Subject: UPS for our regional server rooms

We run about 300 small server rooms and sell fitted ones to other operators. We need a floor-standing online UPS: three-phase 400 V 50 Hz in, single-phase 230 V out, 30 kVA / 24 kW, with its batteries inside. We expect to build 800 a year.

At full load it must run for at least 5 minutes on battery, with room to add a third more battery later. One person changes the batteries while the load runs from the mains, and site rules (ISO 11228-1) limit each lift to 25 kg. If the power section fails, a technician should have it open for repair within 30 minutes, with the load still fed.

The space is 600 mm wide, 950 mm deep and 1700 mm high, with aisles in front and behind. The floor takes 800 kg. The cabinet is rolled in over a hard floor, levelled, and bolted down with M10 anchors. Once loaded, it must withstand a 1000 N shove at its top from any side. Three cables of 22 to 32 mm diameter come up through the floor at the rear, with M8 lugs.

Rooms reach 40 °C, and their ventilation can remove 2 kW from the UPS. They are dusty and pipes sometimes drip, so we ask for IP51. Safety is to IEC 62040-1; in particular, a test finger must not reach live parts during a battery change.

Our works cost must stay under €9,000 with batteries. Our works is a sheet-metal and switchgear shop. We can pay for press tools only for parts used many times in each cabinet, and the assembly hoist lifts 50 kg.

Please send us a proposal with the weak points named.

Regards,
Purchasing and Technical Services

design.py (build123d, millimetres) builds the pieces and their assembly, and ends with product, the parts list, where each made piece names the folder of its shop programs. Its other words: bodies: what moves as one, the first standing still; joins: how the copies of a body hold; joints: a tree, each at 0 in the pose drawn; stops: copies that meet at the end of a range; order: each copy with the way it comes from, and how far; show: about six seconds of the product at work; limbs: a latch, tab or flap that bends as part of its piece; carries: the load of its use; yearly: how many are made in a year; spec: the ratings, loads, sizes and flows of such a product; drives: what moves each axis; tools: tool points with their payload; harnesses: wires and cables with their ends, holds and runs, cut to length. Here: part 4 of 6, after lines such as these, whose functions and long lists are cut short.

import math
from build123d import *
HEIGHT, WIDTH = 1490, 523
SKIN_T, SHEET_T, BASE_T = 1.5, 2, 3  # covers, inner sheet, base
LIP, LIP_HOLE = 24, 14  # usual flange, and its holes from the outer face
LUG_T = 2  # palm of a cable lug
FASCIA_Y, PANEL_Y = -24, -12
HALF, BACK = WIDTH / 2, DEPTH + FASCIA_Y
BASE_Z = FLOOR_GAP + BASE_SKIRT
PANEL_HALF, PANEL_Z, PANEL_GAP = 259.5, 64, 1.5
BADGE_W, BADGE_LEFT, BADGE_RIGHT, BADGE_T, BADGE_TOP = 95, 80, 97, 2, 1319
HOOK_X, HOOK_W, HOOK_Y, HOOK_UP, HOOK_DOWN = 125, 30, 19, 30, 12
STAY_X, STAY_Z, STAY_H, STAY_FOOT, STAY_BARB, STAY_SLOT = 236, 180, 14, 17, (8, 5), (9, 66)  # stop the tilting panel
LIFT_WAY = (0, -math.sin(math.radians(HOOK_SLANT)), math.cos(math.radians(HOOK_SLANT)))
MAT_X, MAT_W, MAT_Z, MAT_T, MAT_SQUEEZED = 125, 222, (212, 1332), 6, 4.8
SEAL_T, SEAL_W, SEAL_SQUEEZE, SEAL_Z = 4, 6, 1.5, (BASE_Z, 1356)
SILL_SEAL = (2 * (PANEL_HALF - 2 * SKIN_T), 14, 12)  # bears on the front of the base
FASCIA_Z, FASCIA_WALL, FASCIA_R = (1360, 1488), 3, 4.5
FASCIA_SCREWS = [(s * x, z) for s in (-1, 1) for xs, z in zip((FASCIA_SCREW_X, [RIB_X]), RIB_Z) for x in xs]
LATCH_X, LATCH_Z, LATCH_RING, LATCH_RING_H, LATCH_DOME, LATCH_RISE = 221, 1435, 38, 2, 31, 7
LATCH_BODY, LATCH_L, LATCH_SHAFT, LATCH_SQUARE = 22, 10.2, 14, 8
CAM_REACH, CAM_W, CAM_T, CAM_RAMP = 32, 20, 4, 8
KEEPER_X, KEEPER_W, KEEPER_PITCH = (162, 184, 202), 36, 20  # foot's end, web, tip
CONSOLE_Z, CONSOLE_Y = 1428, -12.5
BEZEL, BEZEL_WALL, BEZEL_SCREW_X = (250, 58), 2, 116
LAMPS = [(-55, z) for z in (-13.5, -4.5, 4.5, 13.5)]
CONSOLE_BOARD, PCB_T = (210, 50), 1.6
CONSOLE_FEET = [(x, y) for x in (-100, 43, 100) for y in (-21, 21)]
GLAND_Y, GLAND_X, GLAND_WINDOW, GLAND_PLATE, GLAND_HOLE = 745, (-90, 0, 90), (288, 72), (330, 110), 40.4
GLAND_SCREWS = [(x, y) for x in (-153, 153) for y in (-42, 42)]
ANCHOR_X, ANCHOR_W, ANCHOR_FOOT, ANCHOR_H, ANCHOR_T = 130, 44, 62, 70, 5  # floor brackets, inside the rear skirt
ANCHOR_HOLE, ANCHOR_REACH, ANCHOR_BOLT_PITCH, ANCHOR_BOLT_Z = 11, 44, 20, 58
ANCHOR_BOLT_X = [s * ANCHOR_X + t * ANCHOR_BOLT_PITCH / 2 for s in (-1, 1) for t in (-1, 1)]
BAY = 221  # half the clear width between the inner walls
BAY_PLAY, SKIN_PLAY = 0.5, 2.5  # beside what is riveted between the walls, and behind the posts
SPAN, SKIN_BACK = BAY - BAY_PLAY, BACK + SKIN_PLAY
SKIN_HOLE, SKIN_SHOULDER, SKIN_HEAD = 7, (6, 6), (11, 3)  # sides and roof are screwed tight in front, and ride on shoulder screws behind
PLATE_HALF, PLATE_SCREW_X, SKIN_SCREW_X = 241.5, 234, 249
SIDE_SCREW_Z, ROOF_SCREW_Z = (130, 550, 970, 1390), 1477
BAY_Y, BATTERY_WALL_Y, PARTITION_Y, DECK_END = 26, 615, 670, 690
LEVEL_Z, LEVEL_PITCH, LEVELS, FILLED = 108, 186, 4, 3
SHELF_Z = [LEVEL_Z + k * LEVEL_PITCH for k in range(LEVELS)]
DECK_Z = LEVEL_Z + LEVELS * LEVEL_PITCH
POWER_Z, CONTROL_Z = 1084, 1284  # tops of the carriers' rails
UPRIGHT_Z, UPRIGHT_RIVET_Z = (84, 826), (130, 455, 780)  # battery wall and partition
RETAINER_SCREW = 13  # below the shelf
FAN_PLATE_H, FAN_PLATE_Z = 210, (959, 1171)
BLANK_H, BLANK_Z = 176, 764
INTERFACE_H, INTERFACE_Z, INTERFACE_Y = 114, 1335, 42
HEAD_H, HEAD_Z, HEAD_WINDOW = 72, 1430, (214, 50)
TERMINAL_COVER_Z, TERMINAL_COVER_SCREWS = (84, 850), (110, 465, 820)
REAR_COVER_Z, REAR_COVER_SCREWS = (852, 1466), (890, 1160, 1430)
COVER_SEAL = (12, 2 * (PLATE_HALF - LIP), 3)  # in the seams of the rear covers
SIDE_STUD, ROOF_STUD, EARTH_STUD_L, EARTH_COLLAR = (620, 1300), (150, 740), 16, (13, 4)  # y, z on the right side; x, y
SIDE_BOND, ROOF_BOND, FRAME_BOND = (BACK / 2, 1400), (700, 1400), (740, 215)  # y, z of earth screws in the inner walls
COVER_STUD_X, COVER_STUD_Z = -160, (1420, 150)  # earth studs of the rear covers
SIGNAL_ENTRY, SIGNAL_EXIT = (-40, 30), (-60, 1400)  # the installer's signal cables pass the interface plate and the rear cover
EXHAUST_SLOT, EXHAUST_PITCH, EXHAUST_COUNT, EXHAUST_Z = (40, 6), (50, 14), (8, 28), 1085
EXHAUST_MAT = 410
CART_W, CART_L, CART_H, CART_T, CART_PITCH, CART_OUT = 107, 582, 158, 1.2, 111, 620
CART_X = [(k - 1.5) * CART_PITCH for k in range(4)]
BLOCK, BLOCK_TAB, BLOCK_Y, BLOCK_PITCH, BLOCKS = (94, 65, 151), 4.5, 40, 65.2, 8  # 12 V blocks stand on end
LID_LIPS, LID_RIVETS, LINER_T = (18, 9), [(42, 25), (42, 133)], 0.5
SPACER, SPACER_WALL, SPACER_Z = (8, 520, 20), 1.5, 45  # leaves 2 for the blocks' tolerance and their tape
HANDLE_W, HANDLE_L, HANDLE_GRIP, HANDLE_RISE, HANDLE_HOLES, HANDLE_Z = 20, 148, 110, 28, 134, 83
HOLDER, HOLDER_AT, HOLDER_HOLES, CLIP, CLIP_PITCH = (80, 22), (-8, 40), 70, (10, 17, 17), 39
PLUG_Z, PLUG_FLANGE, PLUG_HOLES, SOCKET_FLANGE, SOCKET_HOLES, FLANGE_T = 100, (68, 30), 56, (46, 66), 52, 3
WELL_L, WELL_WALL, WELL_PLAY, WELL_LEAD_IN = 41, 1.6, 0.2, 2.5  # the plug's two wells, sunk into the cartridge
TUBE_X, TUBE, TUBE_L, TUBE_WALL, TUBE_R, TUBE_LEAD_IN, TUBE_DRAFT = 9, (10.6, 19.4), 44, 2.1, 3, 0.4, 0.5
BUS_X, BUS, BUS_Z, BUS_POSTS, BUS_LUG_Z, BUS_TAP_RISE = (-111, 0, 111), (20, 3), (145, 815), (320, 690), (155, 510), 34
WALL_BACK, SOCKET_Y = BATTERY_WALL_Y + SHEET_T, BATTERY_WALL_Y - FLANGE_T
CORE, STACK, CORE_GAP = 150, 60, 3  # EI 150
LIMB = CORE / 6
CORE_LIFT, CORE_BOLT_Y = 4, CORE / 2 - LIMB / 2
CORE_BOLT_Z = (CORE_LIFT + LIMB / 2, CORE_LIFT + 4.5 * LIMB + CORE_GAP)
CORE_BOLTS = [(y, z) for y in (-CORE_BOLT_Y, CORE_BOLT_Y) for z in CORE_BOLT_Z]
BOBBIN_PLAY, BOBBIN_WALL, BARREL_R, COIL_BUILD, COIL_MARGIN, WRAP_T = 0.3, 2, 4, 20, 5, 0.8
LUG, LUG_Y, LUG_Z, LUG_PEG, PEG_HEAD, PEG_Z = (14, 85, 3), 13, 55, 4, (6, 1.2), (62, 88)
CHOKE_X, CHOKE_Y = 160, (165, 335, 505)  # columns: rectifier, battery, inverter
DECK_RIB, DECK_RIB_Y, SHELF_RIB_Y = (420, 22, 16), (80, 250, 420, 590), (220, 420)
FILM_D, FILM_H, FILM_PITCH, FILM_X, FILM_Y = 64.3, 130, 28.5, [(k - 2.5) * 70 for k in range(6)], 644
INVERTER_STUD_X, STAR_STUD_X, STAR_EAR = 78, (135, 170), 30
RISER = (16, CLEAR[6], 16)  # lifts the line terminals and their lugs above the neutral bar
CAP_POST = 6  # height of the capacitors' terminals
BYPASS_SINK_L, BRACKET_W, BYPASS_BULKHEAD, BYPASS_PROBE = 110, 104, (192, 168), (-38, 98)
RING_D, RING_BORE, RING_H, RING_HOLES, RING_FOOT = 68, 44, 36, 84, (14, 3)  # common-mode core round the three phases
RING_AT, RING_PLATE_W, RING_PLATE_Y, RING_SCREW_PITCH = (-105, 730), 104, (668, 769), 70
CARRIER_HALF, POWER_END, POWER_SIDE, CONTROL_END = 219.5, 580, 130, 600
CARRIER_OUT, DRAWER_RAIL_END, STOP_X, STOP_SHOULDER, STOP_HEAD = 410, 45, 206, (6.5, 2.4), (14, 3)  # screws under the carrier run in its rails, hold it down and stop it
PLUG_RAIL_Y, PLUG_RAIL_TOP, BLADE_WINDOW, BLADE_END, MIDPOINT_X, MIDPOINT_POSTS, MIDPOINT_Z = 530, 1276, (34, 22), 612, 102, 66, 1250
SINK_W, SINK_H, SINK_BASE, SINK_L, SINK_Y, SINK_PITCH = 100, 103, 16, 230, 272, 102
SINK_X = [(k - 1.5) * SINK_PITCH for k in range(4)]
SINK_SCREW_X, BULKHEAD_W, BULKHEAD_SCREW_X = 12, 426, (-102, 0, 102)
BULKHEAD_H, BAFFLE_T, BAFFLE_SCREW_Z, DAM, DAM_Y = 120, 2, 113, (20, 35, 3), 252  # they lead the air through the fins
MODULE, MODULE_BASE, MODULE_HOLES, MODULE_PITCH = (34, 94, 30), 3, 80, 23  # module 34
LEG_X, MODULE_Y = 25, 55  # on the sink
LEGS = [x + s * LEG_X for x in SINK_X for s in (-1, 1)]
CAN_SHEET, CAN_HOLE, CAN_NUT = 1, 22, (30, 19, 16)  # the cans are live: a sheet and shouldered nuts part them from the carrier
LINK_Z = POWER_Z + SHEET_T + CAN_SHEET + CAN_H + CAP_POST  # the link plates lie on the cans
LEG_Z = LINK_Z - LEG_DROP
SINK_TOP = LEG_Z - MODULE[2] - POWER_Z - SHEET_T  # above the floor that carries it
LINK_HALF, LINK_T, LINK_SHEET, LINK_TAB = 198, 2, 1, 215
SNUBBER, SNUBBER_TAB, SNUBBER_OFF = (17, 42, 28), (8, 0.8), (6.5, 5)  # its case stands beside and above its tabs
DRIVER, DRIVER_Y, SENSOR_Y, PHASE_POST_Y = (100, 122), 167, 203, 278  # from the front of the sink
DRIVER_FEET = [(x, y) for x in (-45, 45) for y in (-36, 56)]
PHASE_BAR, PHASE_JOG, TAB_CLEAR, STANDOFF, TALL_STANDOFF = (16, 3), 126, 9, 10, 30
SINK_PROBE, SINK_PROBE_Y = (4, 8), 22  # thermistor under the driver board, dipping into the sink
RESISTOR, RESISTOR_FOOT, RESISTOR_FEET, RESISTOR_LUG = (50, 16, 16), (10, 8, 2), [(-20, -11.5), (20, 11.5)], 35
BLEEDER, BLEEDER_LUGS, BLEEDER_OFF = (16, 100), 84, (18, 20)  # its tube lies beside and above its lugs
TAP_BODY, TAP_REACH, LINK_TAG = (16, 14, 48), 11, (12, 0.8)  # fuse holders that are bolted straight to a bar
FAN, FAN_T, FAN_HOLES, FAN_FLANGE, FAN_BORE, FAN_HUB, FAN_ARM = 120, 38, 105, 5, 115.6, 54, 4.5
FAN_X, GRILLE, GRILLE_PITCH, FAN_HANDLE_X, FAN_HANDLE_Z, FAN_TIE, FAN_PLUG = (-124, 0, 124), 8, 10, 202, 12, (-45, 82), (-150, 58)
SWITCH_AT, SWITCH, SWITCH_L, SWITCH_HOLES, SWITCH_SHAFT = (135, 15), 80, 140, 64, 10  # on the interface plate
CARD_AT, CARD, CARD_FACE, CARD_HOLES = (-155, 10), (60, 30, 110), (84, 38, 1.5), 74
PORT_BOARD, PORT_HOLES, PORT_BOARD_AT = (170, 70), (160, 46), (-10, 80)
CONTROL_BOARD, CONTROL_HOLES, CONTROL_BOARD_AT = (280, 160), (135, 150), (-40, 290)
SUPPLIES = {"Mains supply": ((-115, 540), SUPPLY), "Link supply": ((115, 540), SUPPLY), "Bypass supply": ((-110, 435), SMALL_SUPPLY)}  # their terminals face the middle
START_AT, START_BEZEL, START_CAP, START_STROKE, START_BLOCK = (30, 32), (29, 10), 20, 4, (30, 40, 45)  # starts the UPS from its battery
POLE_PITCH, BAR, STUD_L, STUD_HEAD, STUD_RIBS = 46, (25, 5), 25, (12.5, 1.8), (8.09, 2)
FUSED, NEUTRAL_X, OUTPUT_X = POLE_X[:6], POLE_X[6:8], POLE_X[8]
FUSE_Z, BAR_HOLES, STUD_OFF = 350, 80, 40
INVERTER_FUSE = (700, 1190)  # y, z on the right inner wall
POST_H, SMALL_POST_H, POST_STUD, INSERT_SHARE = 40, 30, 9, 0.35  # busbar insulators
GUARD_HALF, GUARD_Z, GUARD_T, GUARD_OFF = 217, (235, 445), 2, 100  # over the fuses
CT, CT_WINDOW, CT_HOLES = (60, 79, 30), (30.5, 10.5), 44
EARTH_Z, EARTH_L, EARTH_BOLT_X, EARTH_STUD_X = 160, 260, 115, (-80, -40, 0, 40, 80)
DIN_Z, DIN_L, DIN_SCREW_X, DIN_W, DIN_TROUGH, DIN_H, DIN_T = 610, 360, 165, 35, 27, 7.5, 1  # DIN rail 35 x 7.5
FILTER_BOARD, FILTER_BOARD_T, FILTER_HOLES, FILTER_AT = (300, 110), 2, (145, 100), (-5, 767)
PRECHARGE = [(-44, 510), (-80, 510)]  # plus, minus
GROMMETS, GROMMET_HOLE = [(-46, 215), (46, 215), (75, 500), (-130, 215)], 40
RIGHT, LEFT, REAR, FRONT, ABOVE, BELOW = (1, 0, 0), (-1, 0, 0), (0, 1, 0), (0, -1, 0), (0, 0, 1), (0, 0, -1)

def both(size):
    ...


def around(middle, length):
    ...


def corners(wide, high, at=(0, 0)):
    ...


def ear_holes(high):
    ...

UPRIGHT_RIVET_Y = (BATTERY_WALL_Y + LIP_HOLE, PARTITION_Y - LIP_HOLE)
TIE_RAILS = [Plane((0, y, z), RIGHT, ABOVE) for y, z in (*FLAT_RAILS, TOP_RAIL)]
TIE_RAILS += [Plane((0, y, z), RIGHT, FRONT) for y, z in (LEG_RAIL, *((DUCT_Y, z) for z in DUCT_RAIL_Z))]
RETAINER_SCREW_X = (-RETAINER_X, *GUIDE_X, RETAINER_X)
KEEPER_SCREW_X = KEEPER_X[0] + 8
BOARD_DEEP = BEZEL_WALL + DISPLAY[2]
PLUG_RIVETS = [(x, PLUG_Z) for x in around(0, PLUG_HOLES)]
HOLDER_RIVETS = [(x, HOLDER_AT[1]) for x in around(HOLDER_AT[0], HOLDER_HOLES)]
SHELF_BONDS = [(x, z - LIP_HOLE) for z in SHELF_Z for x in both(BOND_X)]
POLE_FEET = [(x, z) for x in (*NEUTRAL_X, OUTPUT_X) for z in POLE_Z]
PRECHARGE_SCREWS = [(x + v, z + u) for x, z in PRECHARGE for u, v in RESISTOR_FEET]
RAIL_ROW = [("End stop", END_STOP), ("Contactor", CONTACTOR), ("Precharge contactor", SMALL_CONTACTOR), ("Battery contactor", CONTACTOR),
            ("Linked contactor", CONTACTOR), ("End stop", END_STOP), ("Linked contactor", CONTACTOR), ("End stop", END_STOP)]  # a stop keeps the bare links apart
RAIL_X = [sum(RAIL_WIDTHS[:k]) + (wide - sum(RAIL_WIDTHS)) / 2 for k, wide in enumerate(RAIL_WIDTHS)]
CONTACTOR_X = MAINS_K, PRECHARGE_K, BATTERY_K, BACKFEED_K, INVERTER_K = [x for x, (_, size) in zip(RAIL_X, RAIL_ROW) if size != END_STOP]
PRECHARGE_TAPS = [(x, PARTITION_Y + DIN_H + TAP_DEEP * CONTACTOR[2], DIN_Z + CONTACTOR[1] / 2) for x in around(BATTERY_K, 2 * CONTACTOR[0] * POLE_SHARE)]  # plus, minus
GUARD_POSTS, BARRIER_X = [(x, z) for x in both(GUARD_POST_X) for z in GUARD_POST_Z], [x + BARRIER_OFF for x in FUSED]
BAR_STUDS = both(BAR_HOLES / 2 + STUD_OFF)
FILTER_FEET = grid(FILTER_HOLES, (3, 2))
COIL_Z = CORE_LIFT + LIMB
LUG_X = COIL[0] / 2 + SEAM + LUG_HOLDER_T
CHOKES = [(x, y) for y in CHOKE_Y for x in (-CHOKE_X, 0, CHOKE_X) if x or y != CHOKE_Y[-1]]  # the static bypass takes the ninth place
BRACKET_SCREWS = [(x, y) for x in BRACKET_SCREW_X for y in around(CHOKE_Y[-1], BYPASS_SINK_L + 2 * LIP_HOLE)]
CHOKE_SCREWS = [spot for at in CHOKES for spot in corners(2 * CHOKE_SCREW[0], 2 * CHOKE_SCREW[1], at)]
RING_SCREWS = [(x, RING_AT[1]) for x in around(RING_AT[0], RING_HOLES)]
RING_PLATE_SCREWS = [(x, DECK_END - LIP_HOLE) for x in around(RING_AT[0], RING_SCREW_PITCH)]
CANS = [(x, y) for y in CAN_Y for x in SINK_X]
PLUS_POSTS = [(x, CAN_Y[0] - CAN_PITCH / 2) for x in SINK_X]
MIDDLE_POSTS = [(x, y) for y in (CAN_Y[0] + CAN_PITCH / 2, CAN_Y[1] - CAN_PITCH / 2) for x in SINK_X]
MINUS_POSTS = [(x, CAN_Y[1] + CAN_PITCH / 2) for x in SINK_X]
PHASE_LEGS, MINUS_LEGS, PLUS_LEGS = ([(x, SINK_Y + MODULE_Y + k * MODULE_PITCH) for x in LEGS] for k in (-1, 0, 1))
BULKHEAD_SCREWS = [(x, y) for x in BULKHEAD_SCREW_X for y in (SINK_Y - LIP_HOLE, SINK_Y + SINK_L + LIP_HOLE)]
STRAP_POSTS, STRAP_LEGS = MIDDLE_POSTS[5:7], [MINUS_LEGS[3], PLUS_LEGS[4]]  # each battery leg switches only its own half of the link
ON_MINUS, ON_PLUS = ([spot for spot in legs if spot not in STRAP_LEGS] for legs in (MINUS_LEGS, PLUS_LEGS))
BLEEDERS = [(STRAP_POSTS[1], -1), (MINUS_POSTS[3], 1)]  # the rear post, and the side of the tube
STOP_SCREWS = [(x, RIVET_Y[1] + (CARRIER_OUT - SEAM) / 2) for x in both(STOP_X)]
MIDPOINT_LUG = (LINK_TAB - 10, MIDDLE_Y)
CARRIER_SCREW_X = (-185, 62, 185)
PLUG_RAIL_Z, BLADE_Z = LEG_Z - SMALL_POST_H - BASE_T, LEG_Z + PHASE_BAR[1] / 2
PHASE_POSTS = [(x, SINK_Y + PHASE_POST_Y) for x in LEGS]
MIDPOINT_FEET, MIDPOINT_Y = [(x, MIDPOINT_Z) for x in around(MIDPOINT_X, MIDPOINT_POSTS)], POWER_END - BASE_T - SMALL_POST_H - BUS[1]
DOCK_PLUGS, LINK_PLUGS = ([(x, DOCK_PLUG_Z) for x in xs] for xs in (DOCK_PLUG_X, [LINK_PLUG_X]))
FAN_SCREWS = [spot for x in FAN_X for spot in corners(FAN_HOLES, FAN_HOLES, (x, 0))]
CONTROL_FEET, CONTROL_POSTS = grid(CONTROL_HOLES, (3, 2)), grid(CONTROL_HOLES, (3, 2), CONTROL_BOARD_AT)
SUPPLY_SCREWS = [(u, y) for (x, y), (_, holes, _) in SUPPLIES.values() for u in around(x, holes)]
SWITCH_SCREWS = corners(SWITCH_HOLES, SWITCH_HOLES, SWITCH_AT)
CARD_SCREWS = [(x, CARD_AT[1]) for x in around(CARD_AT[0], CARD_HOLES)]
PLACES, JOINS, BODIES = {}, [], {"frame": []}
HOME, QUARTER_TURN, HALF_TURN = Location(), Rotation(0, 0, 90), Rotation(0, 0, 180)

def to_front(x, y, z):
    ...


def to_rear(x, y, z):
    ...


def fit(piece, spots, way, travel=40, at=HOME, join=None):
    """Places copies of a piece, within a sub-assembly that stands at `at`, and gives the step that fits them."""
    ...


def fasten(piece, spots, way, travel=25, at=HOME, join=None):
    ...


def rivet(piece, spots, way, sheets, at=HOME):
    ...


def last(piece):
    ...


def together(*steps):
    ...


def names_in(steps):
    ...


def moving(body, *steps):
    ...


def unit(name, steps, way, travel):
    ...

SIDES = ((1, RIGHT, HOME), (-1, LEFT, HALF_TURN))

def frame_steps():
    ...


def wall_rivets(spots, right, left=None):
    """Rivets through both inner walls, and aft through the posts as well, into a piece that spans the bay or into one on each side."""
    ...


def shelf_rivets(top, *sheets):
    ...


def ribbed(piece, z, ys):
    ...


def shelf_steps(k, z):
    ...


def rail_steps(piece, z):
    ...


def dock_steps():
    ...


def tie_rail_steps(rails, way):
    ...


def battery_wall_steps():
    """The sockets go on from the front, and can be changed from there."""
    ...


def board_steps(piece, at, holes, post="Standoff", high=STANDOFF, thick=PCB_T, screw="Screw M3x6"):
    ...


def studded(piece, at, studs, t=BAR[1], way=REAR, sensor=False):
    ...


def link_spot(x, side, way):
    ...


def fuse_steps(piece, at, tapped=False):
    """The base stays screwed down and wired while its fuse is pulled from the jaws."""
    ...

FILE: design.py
def partition_steps():
    y, bar, face = PARTITION_Y, PARTITION_Y + POST_H, PARTITION_Y + POST_H + BAR[1]
    steps = [fit("Partition", [(0, y, BASE_Z)], REAR),
             fasten("Grommet", [(x, y, z) for x, z in GROMMETS], REAR),
             fit("Precharge resistor", [to_rear(x, y, z) * QUARTER_TURN for x, z in PRECHARGE], REAR),
             fasten("Screw M3x6", [(x, y + RESISTOR_FOOT[2], z) for x, z in PRECHARGE_SCREWS], REAR),
             fasten("Insulator", [(x, y, z) for x, z in POLE_FEET], REAR),
             fasten("Bolt M8x12", [(x, y - SHEET_T, z) for x, z in POLE_FEET], FRONT)]
    for x, piece in zip(FUSED, ["Mains fuse"] * 3 + ["Battery fuse"] * 2 + ["Bypass fuse"]):
        steps += fuse_steps(piece, to_rear(x, y, FUSE_Z), tapped=True)
    steps += studded("Neutral bar", to_rear(sum(NEUTRAL_X) / 2, bar, FUSE_Z), [(u, v) for u in around(0, POLE_PITCH) for v in BAR_STUDS])
    steps += studded("Output bar", to_rear(OUTPUT_X, bar, FUSE_Z), [(0, v) for v in BAR_STUDS], sensor=True)
    steps += studded("Earth bar", to_rear(0, y, EARTH_Z), [(u, 0) for u in EARTH_STUD_X])
    rail = [fit("DIN rail", [to_rear(0, y, DIN_Z)], REAR)]
    for (piece, _), x in zip(RAIL_ROW, RAIL_X):
        rail.append(fit(piece, [to_rear(x, y + DIN_H, DIN_Z)], RIGHT, DIN_L, join=("DIN rail-1", "clamp") if piece == "End stop" else None))
    *seats, tapped = [(x, face, z) for x, z in POLE_FEET]
    return steps + [
        fasten("Screw M4x8", [(x, y - SHEET_T, FUSE_Z) for x in around(OUTPUT_X, CT_HOLES)], FRONT),
        fasten("Screw M5x10", [(x, y + BAR[1], EARTH_Z) for x in both(EARTH_BOLT_X)], REAR),
        fit("Line tap", [to_rear(*tapped) * QUARTER_TURN], REAR, 60),
        fasten("Flange bolt M8x20", [Vector(tapped) + (0, LUG_T, 0)], REAR, 70),
        fasten("Flange bolt M8x16", seats, REAR),
        *unit("contactor row", rail, REAR, 100),
        fasten("Screw M5x10", [(x, y + DIN_T, DIN_Z) for x in both(DIN_SCREW_X)], REAR),
        fit("Line tap", [to_rear(*link_spot(INVERTER_K, -1, BELOW)) * Rotation(0, 0, -135)], Vector(-1, 0, -1).normalized(), 25),  # under the stud's nut
        *board_steps("Filter board", to_rear(FILTER_AT[0], y, FILTER_AT[1]), FILTER_FEET, thick=FILTER_BOARD_T),
        fit("Precharge tap", PRECHARGE_TAPS, ABOVE, 20, join=("Battery contactor-1", "clamp"))]


def choke_steps(at):
    def wound(piece, z, on):
        return {"put": fit(piece, [(0, 0, COIL_Z + BOBBIN_WALL + z)], ABOVE, at=at, join=(last(on), "glue"))["put"], "in_place": "wound"}  # varnish

    coil = [fit("Bobbin", [(0, 0, COIL_Z)], ABOVE, at=at),
            wound("Winding", COIL_MARGIN, "Bobbin"),
            wound("Coil wrap", 0, "Winding"),
            fit("Lug holder", [HOME], RIGHT, at=at, join=(last("Bobbin"), "glue")),
            fit("Choke lug", [Location(Plane((LUG_X, y, LUG_Z), x_dir=REAR, z_dir=RIGHT)) for y in both(LUG_Y)], RIGHT, at=at, join=(last("Winding"), "solder"))]  # tin-silver, by resistance tongs above a chill clamp
    JOINS.extend([last("Lug holder"), lug, "stake"] for lug in coil[-1]["put"])
    return [*coil,
            fit("Choke core", [HOME], BELOW, 90, at),
            fit("Gap spacer", [(0, 0, CORE_LIFT + 4 * LIMB)], ABOVE, at=at, join=(last("Choke core"), "glue")),
            fit("Choke yoke", [(0, 0, CORE_BOLT_Z[1])], ABOVE, at=at),
            *(fit("Choke frame", [turn], way, at=at) for _, way, turn in SIDES),
            *(fasten("Cap screw M5x70", [(STACK / 2 + SHEET_T, *spot) for spot in CORE_BOLTS[:2]], RIGHT, 80, at * turn) for _, _, turn in SIDES)]


def sink_steps(sink, walls, xs, y, long, floor):
    ends = ((y, -1, FRONT, HOME), (y + long, 1, REAR, HALF_TURN))
    steps = [fit(sink, [(x, y, floor + SINK_TOP) for x in xs], ABOVE)]
    for wall, (end, side, way, turn) in zip(walls, ends):
        steps += [fit(wall, [Pos(0, end, floor) * turn], way),
                  fasten("Screw M5x10", [(x + dx, end + side * SHEET_T, floor + SINK_TOP - SINK_BASE / 2) for x in xs for dx in both(SINK_SCREW_X)], way)]
    return steps


def module_steps(piece, xs, y, z):
    """The modules are bedded in thermal paste."""
    return [fit(piece, [(x, y, z) for x in xs], ABOVE), fasten("Cap screw M6x12", [(x, v, z + MODULE_BASE) for x in xs for v in around(y, MODULE_HOLES)], ABOVE)]


THYRISTOR_Z, FILM_Z = DECK_Z + SINK_TOP + MODULE[2], DECK_Z + FILM_H + CAP_POST
LINE_Y, STAR_Y = around(FILM_Y, FILM_PITCH)
LINE_Z, BYPASS_Y = FILM_Z + RISER[2], CHOKE_Y[-1] - BYPASS_SINK_L / 2


def deck_steps():
    """Without its chokes the deck weighs 15 kg."""
    steps, y = ribbed("Choke deck", DECK_Z, DECK_RIB_Y), CHOKE_Y[-1]
    bypass = [*sink_steps("Bypass sink", ("Bypass bulkhead", "Sink bracket"), [0], BYPASS_Y, BYPASS_SINK_L, DECK_Z),
              fasten("Thermistor", [(BYPASS_PROBE[0], BYPASS_Y + BYPASS_PROBE[1], DECK_Z + SINK_TOP)], ABOVE),
              *module_steps("Thyristor module", [0], y, DECK_Z + SINK_TOP),
              fit("Thyristor link", [(0, y, THYRISTOR_Z)], ABOVE),
              fasten("Terminal screw M6x12", [(0, y - MODULE_PITCH, THYRISTOR_Z + LUG_T), (0, y, THYRISTOR_Z + BUS[1])], ABOVE),
              fasten("Terminal screw M6x14", [(0, y + MODULE_PITCH, THYRISTOR_Z + BUS[1] + LUG_T)], ABOVE)]
    return steps + [
        *unit("static bypass", bypass, ABOVE, 160),
        fit("Ring plate", [(0, 0, DECK_Z)], ABOVE),
        fasten("Screw M5x10", [(*spot, DECK_Z + SHEET_T) for spot in BRACKET_SCREWS + RING_PLATE_SCREWS], ABOVE),
        fit("Ring core", [(*RING_AT, DECK_Z + SHEET_T)], ABOVE),
        fasten("Screw M5x10", [(*spot, DECK_Z + SHEET_T + RING_FOOT[1]) for spot in RING_SCREWS], ABOVE, 50),
        fit("Filter capacitor", [(x, FILM_Y, DECK_Z) for x in FILM_X], ABOVE, 180),
        fasten("Thin nut M12", [(x, FILM_Y, DECK_Z - SHEET_T) for x in FILM_X], BELOW),
        *studded("Star bar", Pos(0, STAR_Y, FILM_Z), [(x, STAR_EAR) for x in STAR_STUD_X], BUS[1], ABOVE),
        fasten("Terminal screw M6x12", [(x, STAR_Y, FILM_Z + BUS[1]) for x in FILM_X], ABOVE),
        fit("Terminal riser", [(x, LINE_Y, FILM_Z) for x in FILM_X], ABOVE),
        *studded("Inverter bar", Pos(0, LINE_Y, LINE_Z), [(INVERTER_STUD_X, 0)], BUS[1], ABOVE),
        fasten("Terminal screw M6x30", [(x, LINE_Y, LINE_Z + (BUS[1] if x > 0 else 2 * LUG_T)) for x in FILM_X], ABOVE, 40)]


def choke_bank_steps():
    """Each choke, of 10 kg, is lowered through the open top with its leads on."""
    steps = []
    for k, spot in enumerate(CHOKES, 1):
        steps += unit(f"choke {k}", choke_steps(Pos(*spot, DECK_Z) * (HALF_TURN if spot[0] >= 0 else HOME)), ABOVE, HEIGHT - DECK_Z)
    return steps + [fasten("Screw M5x10", [(*spot, DECK_Z + SHEET_T) for spot in CHOKE_SCREWS], ABOVE)]


FANS = [(x, BAY_Y + SHEET_T + FAN_T, z) for z in FAN_PLATE_Z for x in FAN_X]


def fan_steps(z, handles=()):
    steps = [fit("Fan plate", [(0, 0, z)], FRONT)]
    for x in handles:
        steps += [fit("Handle", [to_front(x, BAY_Y, z + FAN_HANDLE_Z)], FRONT),
                  rivet("Rivet 4.8x8", [(x, BAY_Y - SHEET_T, v) for v in around(z + FAN_HANDLE_Z, HANDLE_HOLES)], FRONT, (last("Handle"), last("Fan plate")))]
    for k, spot in enumerate(FANS, 1):
        if spot[2] == z:
            steps.append(together(fit("Fan frame", [to_front(*spot)], REAR), *moving(f"fan {k}", fit("Fan rotor", [to_front(*spot)], REAR))))
    return steps + [fasten("Fan screw", [(x, BAY_Y, z + dz) for x, dz in FAN_SCREWS], FRONT)]


def ear_screws(z, high, screw="Screw M5x10"):
    return fasten(screw, [(x, SKIN_T - SHEET_T, z + dz) for x, dz in ear_holes(high)], FRONT)

def can_steps(posts, z, screw, bleeder):
    """The plain screws come first. The first post also holds a fused tap, and two others a bleeder."""
    (x, y), side = bleeder
    tagged = (posts[0], (x, y), (x, y - BLEEDER_LUGS))
    return [fasten(screw, [(*spot, z) for spot in posts if spot not in tagged], ABOVE),
            fit("Link tap", [Pos(*posts[0], z) * QUARTER_TURN], ABOVE),
            fit("Bleed resistor", [Pos(x, y - BLEEDER_LUGS / 2, z) * (HOME if side > 0 else HALF_TURN)], ABOVE),
            fasten(screw, [(*spot, z + LINK_TAG[1]) for spot in tagged], ABOVE)]


def plug_rail_steps():
    return [fit("Plug rail", [HOME], ABOVE, 100, join=("Power carrier-1", "weld")),  # spot welds
            fasten("Stud insulator", [(*spot, PLUG_RAIL_Z + BASE_T) for spot in PHASE_POSTS], ABOVE),
            *(fit(piece, [to_rear(x, POWER_END, z) for x, z in spots], REAR, join=("Plug rail-1", "snap")) for piece, spots in (("Dock plug", DOCK_PLUGS), ("Link plug", LINK_PLUGS)))]


def midpoint_blade_steps():
    (left, z), (right, _) = MIDPOINT_FEET
    return [fasten("Stud insulator", [(x, POWER_END - BASE_T, z) for x in (left, right)], FRONT),
            fit("Midpoint blade", [(MIDPOINT_X, MIDPOINT_Y, z)], ABOVE, 50),
            fasten("Terminal screw M6x12", [(left, MIDPOINT_Y, z)], FRONT),
            fasten("Terminal screw M6x14", [(right, MIDPOINT_Y - LUG_T, z)], FRONT)]


LEG_MODULES = ["IGBT module"] * 3 + ["Battery IGBT module"] * 2 + ["IGBT module"] * 3


def power_steps():
    floor, top, upper = POWER_Z + SHEET_T, POWER_Z + SHEET_T + SINK_TOP, LINK_Z + LINK_T + LINK_SHEET
    stack = sink_steps("Heat sink", ["Sink bulkhead"] * 2, SINK_X, SINK_Y, SINK_L, floor)
    for piece, x in zip(LEG_MODULES, LEGS):
        stack += module_steps(piece, [x], SINK_Y + MODULE_Y, top)
    for k, x in enumerate(SINK_X, 1):
        at = Pos(x, SINK_Y + DRIVER_Y, top)
        feet, driver, screws = board_steps("Driver board", at, DRIVER_FEET, "Nylon standoff", screw="Nylon screw")
        probe = fit("Sink probe", [(0, SINK_PROBE_Y, STANDOFF)], BELOW, at=at, join=(last("Driver board"), "solder"))
        stack += [feet, *unit(f"driver {k}", [driver, probe], ABOVE, 40), screws]
        stack.append(fit("Current sensor", [(u, SINK_Y + SENSOR_Y, top + STANDOFF + PCB_T) for u in around(x, 2 * LEG_X)], ABOVE, join=(last("Driver board"), "solder")))
    stack += [fit("Phase bar", [(*spot, LEG_Z) for spot in PHASE_LEGS], FRONT, 380),
              fasten("Terminal screw M5x12", [(*spot, LEG_Z + PHASE_BAR[1]) for spot in PHASE_LEGS], ABOVE),
              fit("Air baffle", [to_front(0, SINK_Y - SHEET_T, floor)], FRONT),
              fasten("Screw M4x8", [(x, SINK_Y - SHEET_T - BAFFLE_T, floor + BAFFLE_SCREW_Z) for x in both(SINK_PITCH)], FRONT)]
    lower_screws, *lower_tags = can_steps(MINUS_POSTS + [spot for spot in MIDDLE_POSTS if spot not in STRAP_POSTS], LINK_Z + LINK_T, "Terminal screw M6x12", BLEEDERS[1])
    return [fit("Power carrier", [(0, 0, POWER_Z)], ABOVE),
            *plug_rail_steps(),
            {"group": "power stack", "steps": stack},
            {"put": ["@power stack"], "path": [[0, -50, 0], [0, 0, 200]]},  # lowered, then pushed back with its blades through the plug rail
            fasten("Screw M5x10", [(*spot, floor + SHEET_T) for spot in BULKHEAD_SCREWS], ABOVE),
            fasten("Flange bolt M6x12", [(*spot, LEG_Z + PHASE_BAR[1]) for spot in PHASE_POSTS], ABOVE),
            *midpoint_blade_steps(),
            fit("Can insulation", [(0, 0, floor)], ABOVE, 170),
            fit("Link capacitor", [(*spot, floor + CAN_SHEET) for spot in CANS], ABOVE, 190),
            fasten("Can nut", [(*spot, POWER_Z) for spot in CANS], BELOW),
            *studded("Midpoint plate", Pos(0, 0, LINK_Z), [MIDPOINT_LUG], LINK_T, ABOVE),
            *(fit(piece, [(*spot, LEG_Z) for spot in spots], ABOVE) for piece, spots in (("Minus pillar", ON_MINUS), ("Plus pillar", ON_PLUS + STRAP_LEGS))),
            fit("Minus plate", [(0, 0, LINK_Z)], ABOVE),
            lower_screws,
            fit("Link insulation", [(0, 0, LINK_Z + LINK_T)], ABOVE, join=("Minus plate-1", "glue")),
            fit("Link bush", [(*spot, LINK_Z) for spot in PLUS_POSTS], ABOVE),
            *(fit(piece, [(*spot, LINK_Z + LINK_T) for spot in spots], ABOVE) for piece, spots in (("Snubber bush", ON_MINUS), ("Strap washer", STRAP_POSTS))),
            fit("Plus plate", [(0, 0, upper)], ABOVE),
            fit("Midpoint strap", [(0, 0, upper)], ABOVE),
            *lower_tags,
            *can_steps(PLUS_POSTS + STRAP_POSTS, upper + LINK_T, "Terminal screw M6x16", BLEEDERS[0]),
            fit("Snubber", [Pos(x, y + MODULE_PITCH / 2, upper + LINK_T) * (HALF_TURN if x > 0 else HOME) for x, y in MINUS_LEGS], ABOVE),
            fasten("Terminal screw M5x30", [(*spot, upper + LINK_T + SNUBBER_TAB[1]) for spot in MINUS_LEGS + PLUS_LEGS], ABOVE, 70),
            fit("Air dam", [(0, DAM_Y, upper + LINK_T)], ABOVE, join=("Plus plate-1", "glue")),
            *unit("power fans", fan_steps(FAN_PLATE_Z[1], both(FAN_HANDLE_X)), FRONT, 60),
            fasten("Screw M5x10", [(x, BAY_Y, POWER_Z + LIP_HOLE) for x in CARRIER_SCREW_X], FRONT)]


def drawer_steps():
    """The stop screws go in from below: with the module drawn out, they lie just behind the choke fans' plate."""
    module = unit("power module", power_steps(), FRONT, 640)
    stops, screws = fasten("Stop screw", [(*spot, POWER_Z - STOP_SHOULDER[1]) for spot in STOP_SCREWS], BELOW), ear_screws(FAN_PLATE_Z[1], FAN_PLATE_H, "Drawer screw")
    BODIES["power module"] = [name for name in names_in([*module, stops]) if not name.startswith("Fan rotor")]
    BODIES.update({f"drawer screw {k}": [name] for k, name in enumerate(screws["put"], 1)})
    return [*module, stops, screws]


START_SPOT = (START_AT[0], INTERFACE_Y, INTERFACE_Z + START_AT[1])
SWITCH_SPOT = (SWITCH_AT[0], INTERFACE_Y + SHEET_T, INTERFACE_Z + SWITCH_AT[1])


def control_steps():
    floor = CONTROL_Z + SHEET_T
    return [fit("Control carrier", [(0, 0, CONTROL_Z)], ABOVE),
            *board_steps("Control board", Pos(*CONTROL_BOARD_AT, floor), CONTROL_FEET),
            *board_steps("Interface board", Pos(*PORT_BOARD_AT, floor), corners(*PORT_HOLES), "Tall standoff", TALL_STANDOFF),
            *(fit(piece, [Pos(*spot, floor) * (HALF_TURN if spot[0] > 0 else HOME)], ABOVE) for piece, (spot, _) in SUPPLIES.items()),
            fasten("Screw M3x6", [(*spot, CONTROL_Z) for spot in SUPPLY_SCREWS], BELOW),
            fit("Interface plate", [(0, 0, INTERFACE_Z)], FRONT),
            fasten("Screw M5x10", [(x, INTERFACE_Y, CONTROL_Z + LIP_HOLE) for x in CARRIER_SCREW_X], FRONT),
            fasten("Grommet", [(SIGNAL_ENTRY[0], INTERFACE_Y, INTERFACE_Z + SIGNAL_ENTRY[1])], FRONT),
            fit("Bypass switch", [to_front(*SWITCH_SPOT)], ABOVE, 100),
            fasten("Screw M5x10", [(x, INTERFACE_Y, INTERFACE_Z + z) for x, z in SWITCH_SCREWS], FRONT),
            *moving("bypass handle", fit("Bypass handle", [to_front(*SWITCH_SPOT)], FRONT, 70)),
            together(fit("Start bezel", [to_front(*START_SPOT)], FRONT, 70), *moving("start button", fit("Start button", [to_front(*START_SPOT)], FRONT))),
            fit("Start contacts", [to_front(*START_SPOT) * Pos(Z=-SHEET_T)], REAR),
            fit("Network card", [to_front(CARD_AT[0], INTERFACE_Y, INTERFACE_Z + CARD_AT[1])], FRONT, 160),
            fasten("Screw M3x6", [(x, INTERFACE_Y - CARD_FACE[2], INTERFACE_Z + z) for x, z in CARD_SCREWS], FRONT)]


def head_steps():
    at, face = to_front(0, CONSOLE_Y, CONSOLE_Z), SKIN_T - SHEET_T
    board_parts = [fit("Console board", [(0, 0, -BOARD_DEEP - PCB_T)], BELOW, at=at),
                   fit("Display", [(0, 0, -BOARD_DEEP)], ABOVE, at=at, join=("Console board-1", "solder")),
                   fit("Keymat", [(0, 0, -BOARD_DEEP)], ABOVE, at=at, join=("Console board-1", "glue"))]
    return [fit("Console bezel", [HOME], ABOVE, at=at),
            fit("Light pipe", [(x, y, 0) for x, y in LAMPS], ABOVE, at=at, join=("Console bezel-1", "press")),
            *unit("display unit", board_parts, REAR, 40),
            fasten("Tapping screw 2.9x6.5", [(x, y, -BOARD_DEEP - PCB_T) for x, y in CONSOLE_FEET], BELOW, at=at),
            fit("Head plate", [to_front(0, SKIN_T, HEAD_Z)], REAR),
            fasten("Tapping screw 3.5x9.5", [(x, SKIN_T, CONSOLE_Z) for x in both(BEZEL_SCREW_X)], REAR),
            fit("Latch keeper", [Pos(x, 0, LATCH_Z) * Rotation(0, 180 * (x < 0), 0) for x in both(KEEPER_SCREW_X)], FRONT),
            fasten("Screw M4x8", [(x, face - SHEET_T, z) for x, z in corners(2 * KEEPER_SCREW_X, KEEPER_PITCH, (0, LATCH_Z))], FRONT)]


def earth_stud(cover, spot, inward):
    """Welded on inside a cover."""
    return [fasten("Earth stud", [spot], inward, join=(cover, "weld")), fasten("Nut M5", [Vector(spot) + Vector(inward) * (EARTH_COLLAR[1] + LUG_T)], inward)]


def studded_cover(cover, spot, inward, travel):
    name = cover["put"][0]
    return unit(name.lower(), [cover, *earth_stud(name, spot, inward)], cover["from"], travel)


SIDE_STUDS = [(side * (HALF - SKIN_T), SKIN_BACK / 2 + side * (SIDE_STUD[0] - SKIN_BACK / 2), SIDE_STUD[1]) for side, _, _ in SIDES]
COVER_STUDS = [(COVER_STUD_X, BACK - SKIN_T, z) for z in COVER_STUD_Z]


def guard_steps():
    face = PARTITION_Y + GUARD_OFF + GUARD_T
    return [fasten("Guard post", [(x, PARTITION_Y, z) for x, z in GUARD_POSTS], REAR, BACK - PARTITION_Y),
            fit("Pole barrier", [(x, PARTITION_Y, BASE_Z) for x in BARRIER_X], REAR, BACK - PARTITION_Y),
            fit("Fuse guard", [to_front(0, face, BASE_Z)], REAR, 60),
            fasten("Screw M5x10", [(x, face, z) for x, z in GUARD_POSTS], REAR)]


def rear_steps():
    """The exhaust passes a dust mat, and the seams of both covers are sealed against drips."""
    at, y = to_front(0, BACK - SKIN_T, EXHAUST_Z), BACK - COVER_SEAL[0] / 2
    upper = [fit("Rear cover", [(0, BACK, REAR_COVER_Z[0])], REAR),
             fit("Exhaust rail", [at * turn * Pos(EXHAUST_MAT / 2) for turn in (HOME, HALF_TURN)], FRONT, join=("Rear cover-1", "weld")),  # spot welds
             fit("Exhaust ledge", [at * Rotation(0, 0, -90) * Pos(EXHAUST_MAT / 2)], FRONT, join=("Rear cover-1", "weld")),
             *earth_stud("Rear cover-1", COVER_STUDS[0], FRONT),
             fasten("Membrane grommet", [(SIGNAL_EXIT[0], BACK, SIGNAL_EXIT[1])], REAR),
             fit("Exhaust mat", [at], FRONT, join=("Exhaust ledge-1", "rests")),  # tucked under the rails
             fit("Cover seal", [(0, y + SKIN_PLAY, REAR_COVER_Z[1])], ABOVE, join=("Rear cover-1", "glue"))]
    lower = [fit("Terminal cover", [(0, BACK, TERMINAL_COVER_Z[0])], REAR),
             *earth_stud("Terminal cover-1", COVER_STUDS[1], FRONT),
             *(fit("Cover seal", [(0, y, z)], way, join=("Terminal cover-1", "glue")) for z, way in ((TERMINAL_COVER_Z[0] - COVER_SEAL[2], BELOW), (TERMINAL_COVER_Z[1], ABOVE)))]
    return [*unit("rear cover", upper, REAR, 40),
            *unit("terminal cover", lower, REAR, 40),
            fasten("Screw M5x10", [(x, BACK, z) for x in both(PLATE_SCREW_X) for z in (*TERMINAL_COVER_SCREWS, *REAR_COVER_SCREWS)], REAR)]


def skin_steps():
    ends = (("Screw M5x10", 0, FRONT), ("Skin screw", BACK - SKIN_T + SKIN_SHOULDER[1], REAR))
    return [fit("Gland plate", [(0, GLAND_Y, BASE_Z)], REAR, 140),
            fasten("Screw M5x10", [(x, GLAND_Y + y, BASE_Z + SHEET_T) for x, y in GLAND_SCREWS], ABOVE),
            fasten("Gland", [(x, GLAND_Y, BASE_Z + SHEET_T) for x in GLAND_X], ABOVE),
            fasten("Gland nut", [(x, GLAND_Y, BASE_Z) for x in GLAND_X], BELOW),
            fit("Floor bracket", [(x, BACK - BASE_T, 0) for x in both(ANCHOR_X)], BELOW),
            fasten("Button screw M6x10", [(x, BACK, ANCHOR_BOLT_Z) for x in ANCHOR_BOLT_X], REAR),
            *(fasten("Screw M5x10", [(side * (BAY + SHEET_T), *SIDE_BOND)], way) for side, way, _ in SIDES),
            *(fasten("Screw M5x10", [(side * BAY, *spot) for spot in (ROOF_BOND, FRAME_BOND)], (-side, 0, 0)) for side in (-1, 1)),
            *(step for (side, way, turn), stud in zip(SIDES, SIDE_STUDS)
              for step in studded_cover(fit("Side panel", [Pos(side * HALF, SKIN_BACK / 2, BASE_Z) * turn], way), stud, (-side, 0, 0), 40)),
            *studded_cover(fit("Roof", [(0, 0, HEIGHT)], ABOVE), (*ROOF_STUD, HEIGHT - SKIN_T), BELOW, 70),
            *(fasten(screw, [(x, y, z) for x in both(SKIN_SCREW_X) for z in (*SIDE_SCREW_Z, ROOF_SCREW_Z)], way) for screw, y, way in ends),
            *rear_steps()]


def cartridge_steps(k, at):
    wall, inside = CART_L - CART_T, CART_W / 2 - CART_T
    plug_at = at * to_rear(0, wall, PLUG_Z)
    plug = [fit("Plug housing", [HOME], ABOVE, at=plug_at),
            fit("Plug blade", [(x, 0, -WELL_L) for x in both(TUBE_X)], ABOVE, 60, plug_at, (last("Plug housing"), "stake"))]
    lid = [fit("Cartridge lid", [HOME], RIGHT, at=at),
           fit("Lid liner", [Location(Plane((inside, CART_L / 2, CART_H / 2), x_dir=REAR, z_dir=LEFT))], LEFT, at=at, join=(last("Cartridge lid"), "glue")),
           fit("Block spacer", [(inside - LINER_T - SPACER[0] / 2, BLOCK_Y + (BLOCKS - 1) * BLOCK_PITCH / 2, SPACER_Z)], LEFT, at=at, join=(last("Lid liner"), "glue"))]
    return [fit("Cartridge tray", [HOME], ABOVE, at=at),
            fit("Handle", [to_front(0, 0, HANDLE_Z)], FRONT, at=at, join=(last("Cartridge tray"), "weld")),  # plug welds in its holes
            *unit(f"plug {k}", plug, FRONT, 40),
            fit("Cartridge fuse", [to_front(HOLDER_AT[0], wall, HOLDER_AT[1])], RIGHT, 120, at),
            *(rivet("Rivet 3.2x8", [(x, wall - FLANGE_T, z) for x, z in spots], FRONT, (last(piece), last("Cartridge tray")), at)
              for piece, spots in (("Plug housing", PLUG_RIVETS), ("Cartridge fuse", HOLDER_RIVETS))),
            *(fit("Battery block", [(-inside, BLOCK_Y + n * BLOCK_PITCH, CART_T)], RIGHT, 120, at, (last("Cartridge tray"), "glue")) for n in range(BLOCKS)),  # on adhesive tape
            *unit(f"lid {k}", lid, RIGHT, 40),
            *(rivet("Rivet 3.2x6", [(x, y, z) for x, z in LID_RIVETS], way, (last("Cartridge tray"), last("Cartridge lid")), at) for y, way in ((0, FRONT), (CART_L, REAR)))]


CARTRIDGES = [(x, BAY_Y, z) for z in SHELF_Z[:FILLED] for x in CART_X]


def battery_steps():
    steps = []
    for k, spot in enumerate(CARTRIDGES, 1):
        steps += unit(f"cartridge {k}", moving(f"cartridge {k}", *cartridge_steps(k, Pos(spot))), FRONT, CART_OUT)
    for k, z in enumerate(SHELF_Z, 1):
        steps += [*moving(f"retainer {k}", fit("Retainer", [(0, BAY_Y, z)], FRONT)),
                  fasten("Retainer screw", [(x, BAY_Y - SHEET_T, z - RETAINER_SCREW) for x in RETAINER_SCREW_X], FRONT)]
    return steps + [fit("Blank cover", [(0, 0, BLANK_Z)], FRONT), ear_screws(BLANK_Z, BLANK_H)]


LATCHES = (("left latch", -LATCH_X), ("right latch", LATCH_X))


def panel_steps():
    inside, panel = PANEL_Y + SKIN_T, "Front panel-1"
    mats = [to_rear(x, inside, sum(MAT_Z) / 2) for x in both(MAT_X)]
    seal_y = SEAL_SQUEEZE - SEAL_W / 2
    steps = [fit("Front panel", [(0, PANEL_Y, PANEL_Z)], FRONT),
             fit("Panel hook", [(x, 0, BASE_Z) for x in both(HOOK_X)], REAR, join=(panel, "weld")),  # spot welds
             fit("Panel stay", [(x, 0, STAY_Z) for x in both(STAY_X)], REAR, join=(panel, "weld")),
             fit("Filter rail", [at * turn * Pos(MAT_W / 2) for at in mats for turn in (HOME, HALF_TURN)], REAR, join=(panel, "weld")),
             fit("Filter ledge", [at * Rotation(0, 0, -90) * Pos((MAT_Z[1] - MAT_Z[0]) / 2) for at in mats], REAR, join=(panel, "weld")),
             *(fit("Filter mat", [at], ABOVE, HEIGHT, join=(f"Filter ledge-{k}", "rests")) for k, at in enumerate(mats, 1)),
             fit("Fascia", [(0, 0, FASCIA_Z[0])], FRONT),
             fasten("Tapping screw 3.5x9.5", [(x, inside, z) for x, z in FASCIA_SCREWS], REAR),
             fit("Badge", [to_front(0, PANEL_Y, BADGE_TOP)], FRONT, join=(panel, "glue")),
             fit("Panel seal", [Location(Plane((side * (PANEL_HALF - SKIN_T), seal_y, SEAL_Z[0]), x_dir=(0, -side, 0), z_dir=(-side, 0, 0))) for side in (-1, 1)], REAR, join=(panel, "glue")),
             fit("Sill seal", [(0, inside + SILL_SEAL[1] / 2, BASE_Z - SILL_SEAL[2])], REAR, join=(panel, "glue"))]
    moving("panel", *steps)
    for name, x in LATCHES:
        at = to_front(x, FASCIA_Y, LATCH_Z) * (HALF_TURN if x > 0 else HOME)
        steps += [together(*moving("panel", fit("Latch housing", [HOME], ABOVE, at=at)), *moving(name, fit("Latch knob", [HOME], ABOVE, at=at))),
                  *moving("panel", fasten("Latch nut", [(0, 0, -FASCIA_WALL)], BELOW, at=at)),
                  *moving(name, fit("Latch cam", [(0, 0, -LATCH_L)], BELOW, at=at), fasten("Cam screw", [(0, 0, -LATCH_L - CAM_T)], BELOW, at=at))]
    return steps


ORDER = [
    *frame_steps(),
    *(step for k, z in enumerate(SHELF_Z, 1) for step in shelf_steps(k, z)),
    *unit("battery wall", battery_wall_steps(), REAR, 240),
    *wall_rivets([(UPRIGHT_RIVET_Y[0], z) for z in UPRIGHT_RIVET_Z], "Battery wall-1"),
    fasten("Earthing screw", [(x, WALL_BACK, z) for x, z in SHELF_BONDS], REAR),
    *unit("partition", partition_steps(), REAR, 200),
    *wall_rivets([(UPRIGHT_RIVET_Y[1], z) for z in UPRIGHT_RIVET_Z], "Partition-1"),
    *unit("choke deck", deck_steps(), FRONT, 720),
    *shelf_rivets(DECK_Z, "Choke deck-1"),
    *choke_bank_steps(),
    *tie_rail_steps(TIE_RAILS[1::-1], FRONT),
    *tie_rail_steps(TIE_RAILS[2:], REAR),
    *dock_steps(),
    *fuse_steps("Inverter fuse", Location(Plane((BAY, *INVERTER_FUSE), FRONT, LEFT))),
    *rail_steps("Drawer rail", POWER_Z),
    *rail_steps("Carrier rail", CONTROL_Z),
    *drawer_steps(),
    *unit("choke fans", fan_steps(FAN_PLATE_Z[0]), FRONT, 90),
    ear_screws(FAN_PLATE_Z[0], FAN_PLATE_H),
    *unit("controls", control_steps(), FRONT, 640),
    ear_screws(INTERFACE_Z, INTERFACE_H),
    fit("Switch hood", [to_front(*SWITCH_SPOT)], ABOVE, 200, join=("Bypass switch-1", "snap")),
    *unit("head", head_steps(), FRONT, 70),
    ear_screws(HEAD_Z, HEAD_H),
    *guard_steps(),
    *skin_steps(),
    *battery_steps(),
    {"group": "panel", "steps": panel_steps()},
    {"put": ["@panel"], "from": LIFT_WAY, "travel": 80},  # with both latches open
]


# ======== Wiring

# The boards' connectors: place on the board, and the nets from pin 1 on
LINES, LINK = ("INV", "OUT", "BATF+", "BATF-", "L1", "L2", "L3", "BYP", "N"), ("DC+", "DC-")
COILS = ("K_MAINS", "K_PRECHARGE", "K_BATTERY", "K_BACKFEED", "K_INVERTER")
GATE_SIGNALS = ("HI_A", "LO_A", "HI_B", "LO_B", "I_A", "I_B", "HEAT")
GATE_HEADER = (9, -48)  # from the middle of a leg, and on the board
SENSED = [f"V_{line}" for line in (*LINK, *LINES)]
SENSE_NETS = ("FIRE", "GND", *SENSED, "REF")
CONSOLE_NETS, PORT_NETS = ("+5V", "GND", "CONSOLE_TX", "CONSOLE_RX"), ("LOOP_24V", "GND", "+3V3", "PORT_TX", "PORT_RX", "STOP", "CAN_TX", "CAN_RX", "ARMED")
FAN_NETS = [[net for n in range(1, len(FAN_X) + 1) for net in (f"FAN{k}{n}_24V", f"FANS{k}")] for k in (1, 2)]
CARD_PLUG, FAN_HOUSING, DOCK_HOUSING, LINK_HOUSING = "Micro-Fit 2x2", "Micro-Fit 2x3", "Micro-Fit 2x5", "Mini-Fit 2x4"
LINK_PINS = {"DC+": 1, "FEED+": 5, "DC-": 4, "FEED-": 8}  # two empty pairs of cavities part plus from minus
DRIVE_NETS = ("+24V", "GND", "FAULT", *GATE_SIGNALS)
CONNECTORS = {
    "Console board": {"J1": ((-88, 0), CONSOLE_NETS)},
    "Interface board": {"J1": ((0, 24), PORT_NETS)},
    "Driver board": {"J1": ((0, 52), DRIVE_NETS),
                     **{f"J{2 * n + k}": ((x + side * GATE_HEADER[0], GATE_HEADER[1]), (f"G_{switch}_{leg}", f"E_{switch}_{leg}", *sense))
                        for n, (leg, x) in enumerate(zip("AB", both(LEG_X)), 1) for k, (switch, side, sense) in enumerate((("HI", -1, (None, None, f"C_{leg}")), ("LO", 1, ())))}},
    "Filter board": {"J1": ((-133, 0), LINES), "J2": ((-31, 44), ("RECT", "N", "PE", "BYP", "N", "PE")), "J3": ((30, 44), ("K1", "G1", "K2", "G2")),
                     "J4": ((28, 20), ("DC+", None, "DC-")), "J5": ((135, 0), SENSE_NETS), "J6": ((-112, 47), ("PRE-", None, "PRE+"))},
    "Control board": {"J1": ((40, 66), ("MAINS_24V", "GND", "LINK_24V", "GND")), "J2": ((-126, 40), SENSE_NETS),
                      "J3": ((-126, -8), (*(net for coil in COILS for net in (f"{coil}_24V", coil)), "CT", "REF", "PROBE", "GND")),
                      "J4": ((-126, -50), FAN_NETS[0]), "J5": ((-105, -66), FAN_NETS[1]),
                      "J6": ((-70, -66), ("CARD_24V", "GND", "CARD_TX", "CARD_RX")), "J7": ((-35, -66), ("CONSOLE_5V", *CONSOLE_NETS[1:])),
                      "J8": ((23.75, -66), (*PORT_NETS[:2], "PORT_3V3", *PORT_NETS[3:])), "J9": ((95, -66), ("HAND", "GND")),
                      "J15": ((-50, 66), ("BYPASS_HEAT", "GND")), "J16": ((-108, 66), ("BYPASS_24V", "GND")),
                      **{f"J1{k}": ((x, 66), (f"DRIVER{k}_24V", "GND", "FAULT", *(f"{net}{k}" for net in GATE_SIGNALS))) for k, x in enumerate((-80, -20, 72, 112), 1)}},
}

# Size and diameter of the wires
STRING_WIRE, PHASE_WIRE, BATTERY_WIRE, LOAD_WIRE = ("4 mm2 silicone", 4.8), ("10 mm2 silicone", 6.5), ("16 mm2 silicone", 7.6), ("35 mm2 silicone", 10.2)
BOND_WIRE, EARTH_WIRE = ("4 mm2", 4.2), ("16 mm2", 7.2)
TAP_WIRE, SENSE_WIRE, GATE_WIRE, SUPPLY_WIRE, SIGNAL_WIRE = ("1.5 mm2 600 V", 3.2), ("0.75 mm2 600 V", 2.7), ("AWG20 PTFE", 1.5), ("AWG20", 1.8), ("AWG22", 1.6)
SPIRAL_T = 1  # wrap that keeps the looms off the edges of sheet
STRING_AMPS, MAINS_AMPS, LEG_AMPS, BATTERY_AMPS, LOAD_AMPS = 22, 37, 43, 66, 130
PHASES = (("L1", "brown"), ("L2", "black"), ("L3", "grey"))
COLOURS = {**dict(PHASES), "RECT": "brown", "BYP": "brown", "OUT": "brown", "N": "blue", "PE": "green-yellow", "GND": "black"}

# Free lengths between the terminals and ties of each harness, run by run
FREE_LENGTHS = {
    "Cartridge": [43, 43, 43, 43, 43, 43, 43, 126, 326, 181, 69, 102],
    "String": [109, 92, 92, 109, 148, 148],
    "Battery leads": [220, 239, 178],
    "Rectifier": [197, 170, 299, 62, 158, 170, 197, 168, 300, 62, 132, 198, 254, 62, 203],
    "Inverter": [197, 170, 299, 62, 158, 170, 196, 168, 300, 62, 132, 197, 254, 62, 202],
    "Mains": [164, 187, 296, 153, 187, 294, 149, 187, 295],
    "Battery converter": [151, 168, 444, 225, 132, 297, 62, 150, 172, 170, 444, 225, 213, 170, 297, 62],
    "Load": [120, 363, 188, 469, 188, 240, 409, 394, 304, 369, 350, 188, 305, 369, 350, 145, 399, 306, 369, 350, 145, 312, 184, 145, 326],
    "Midpoint lead": [303, 104],
    "Module midpoint": [171, 263],
    "Earth bonds": [162, 201, 353, 352, 274, 237],
    "Bay bonds": [214, 70, 80],
    "Precharge feed": [296, 237, 89, 87],
    "Precharge": [54, 129, 54, 212],
    "Cold start": [428, 415, 350, 145, 38, 133, 192, 56, 57],
    "Link taps": [200, 110, 55, 167, 176, 49, 59],
    "Link feed": [126, 123, 350, 140, 225, 88],
    "Upper": [66, 54],
    "Lower": [66],
    "Line sense": [179, 135, 92, 46, 50, 46, 46, 46, 46, 46, 136, 166, 116, 116, 119, 117, 117, 115, 75],
    "Thyristor gates": [125, 293, 72, 81],
    "Supply feed": [129, 350, 232, 94, 235],
    "Control supply": [138, 95, 95],
    "Bypass supply": [186],
    "Gate drive 1": [202, 225],
    "Driver lead 1": [117],
    "Gate drive 2": [208, 226],
    "Driver lead 2": [106],
    "Gate drive 3": [202, 224],
    "Driver lead 3": [110],
    "Gate drive 4": [202, 272],
    "Driver lead 4": [112],
    "Measuring": [234, 374, 350, 168],
    "Coils": [278, 374, 350, 145, 179, 50, 50, 55, 65, 104, 138, 57, 84, 58, 58, 58, 168, 141],
    "Bypass heat": [207, 133, 198, 218],
    "Choke fan leads": [90, 124, 124, 53, 53, 53],
    "Choke fans": [328, 377, 314, 170, 385],
    "Fan feed": [333, 236],
    "Power fan leads": [90, 124, 124, 53, 53, 53],
    "Power fans": [162, 100, 240, 213],
    "Card": [112],
    "Ports": [192],
    "Hand switch": [125],
    "Jumper": [36],
    "Console": [299],
}
HARNESSES = []


def end(on, by, at, out, **more):
    return {"on": on, "by": by, "at": list(at), "out": [round(v, 3) for v in Vector(out).normalized()], **more}
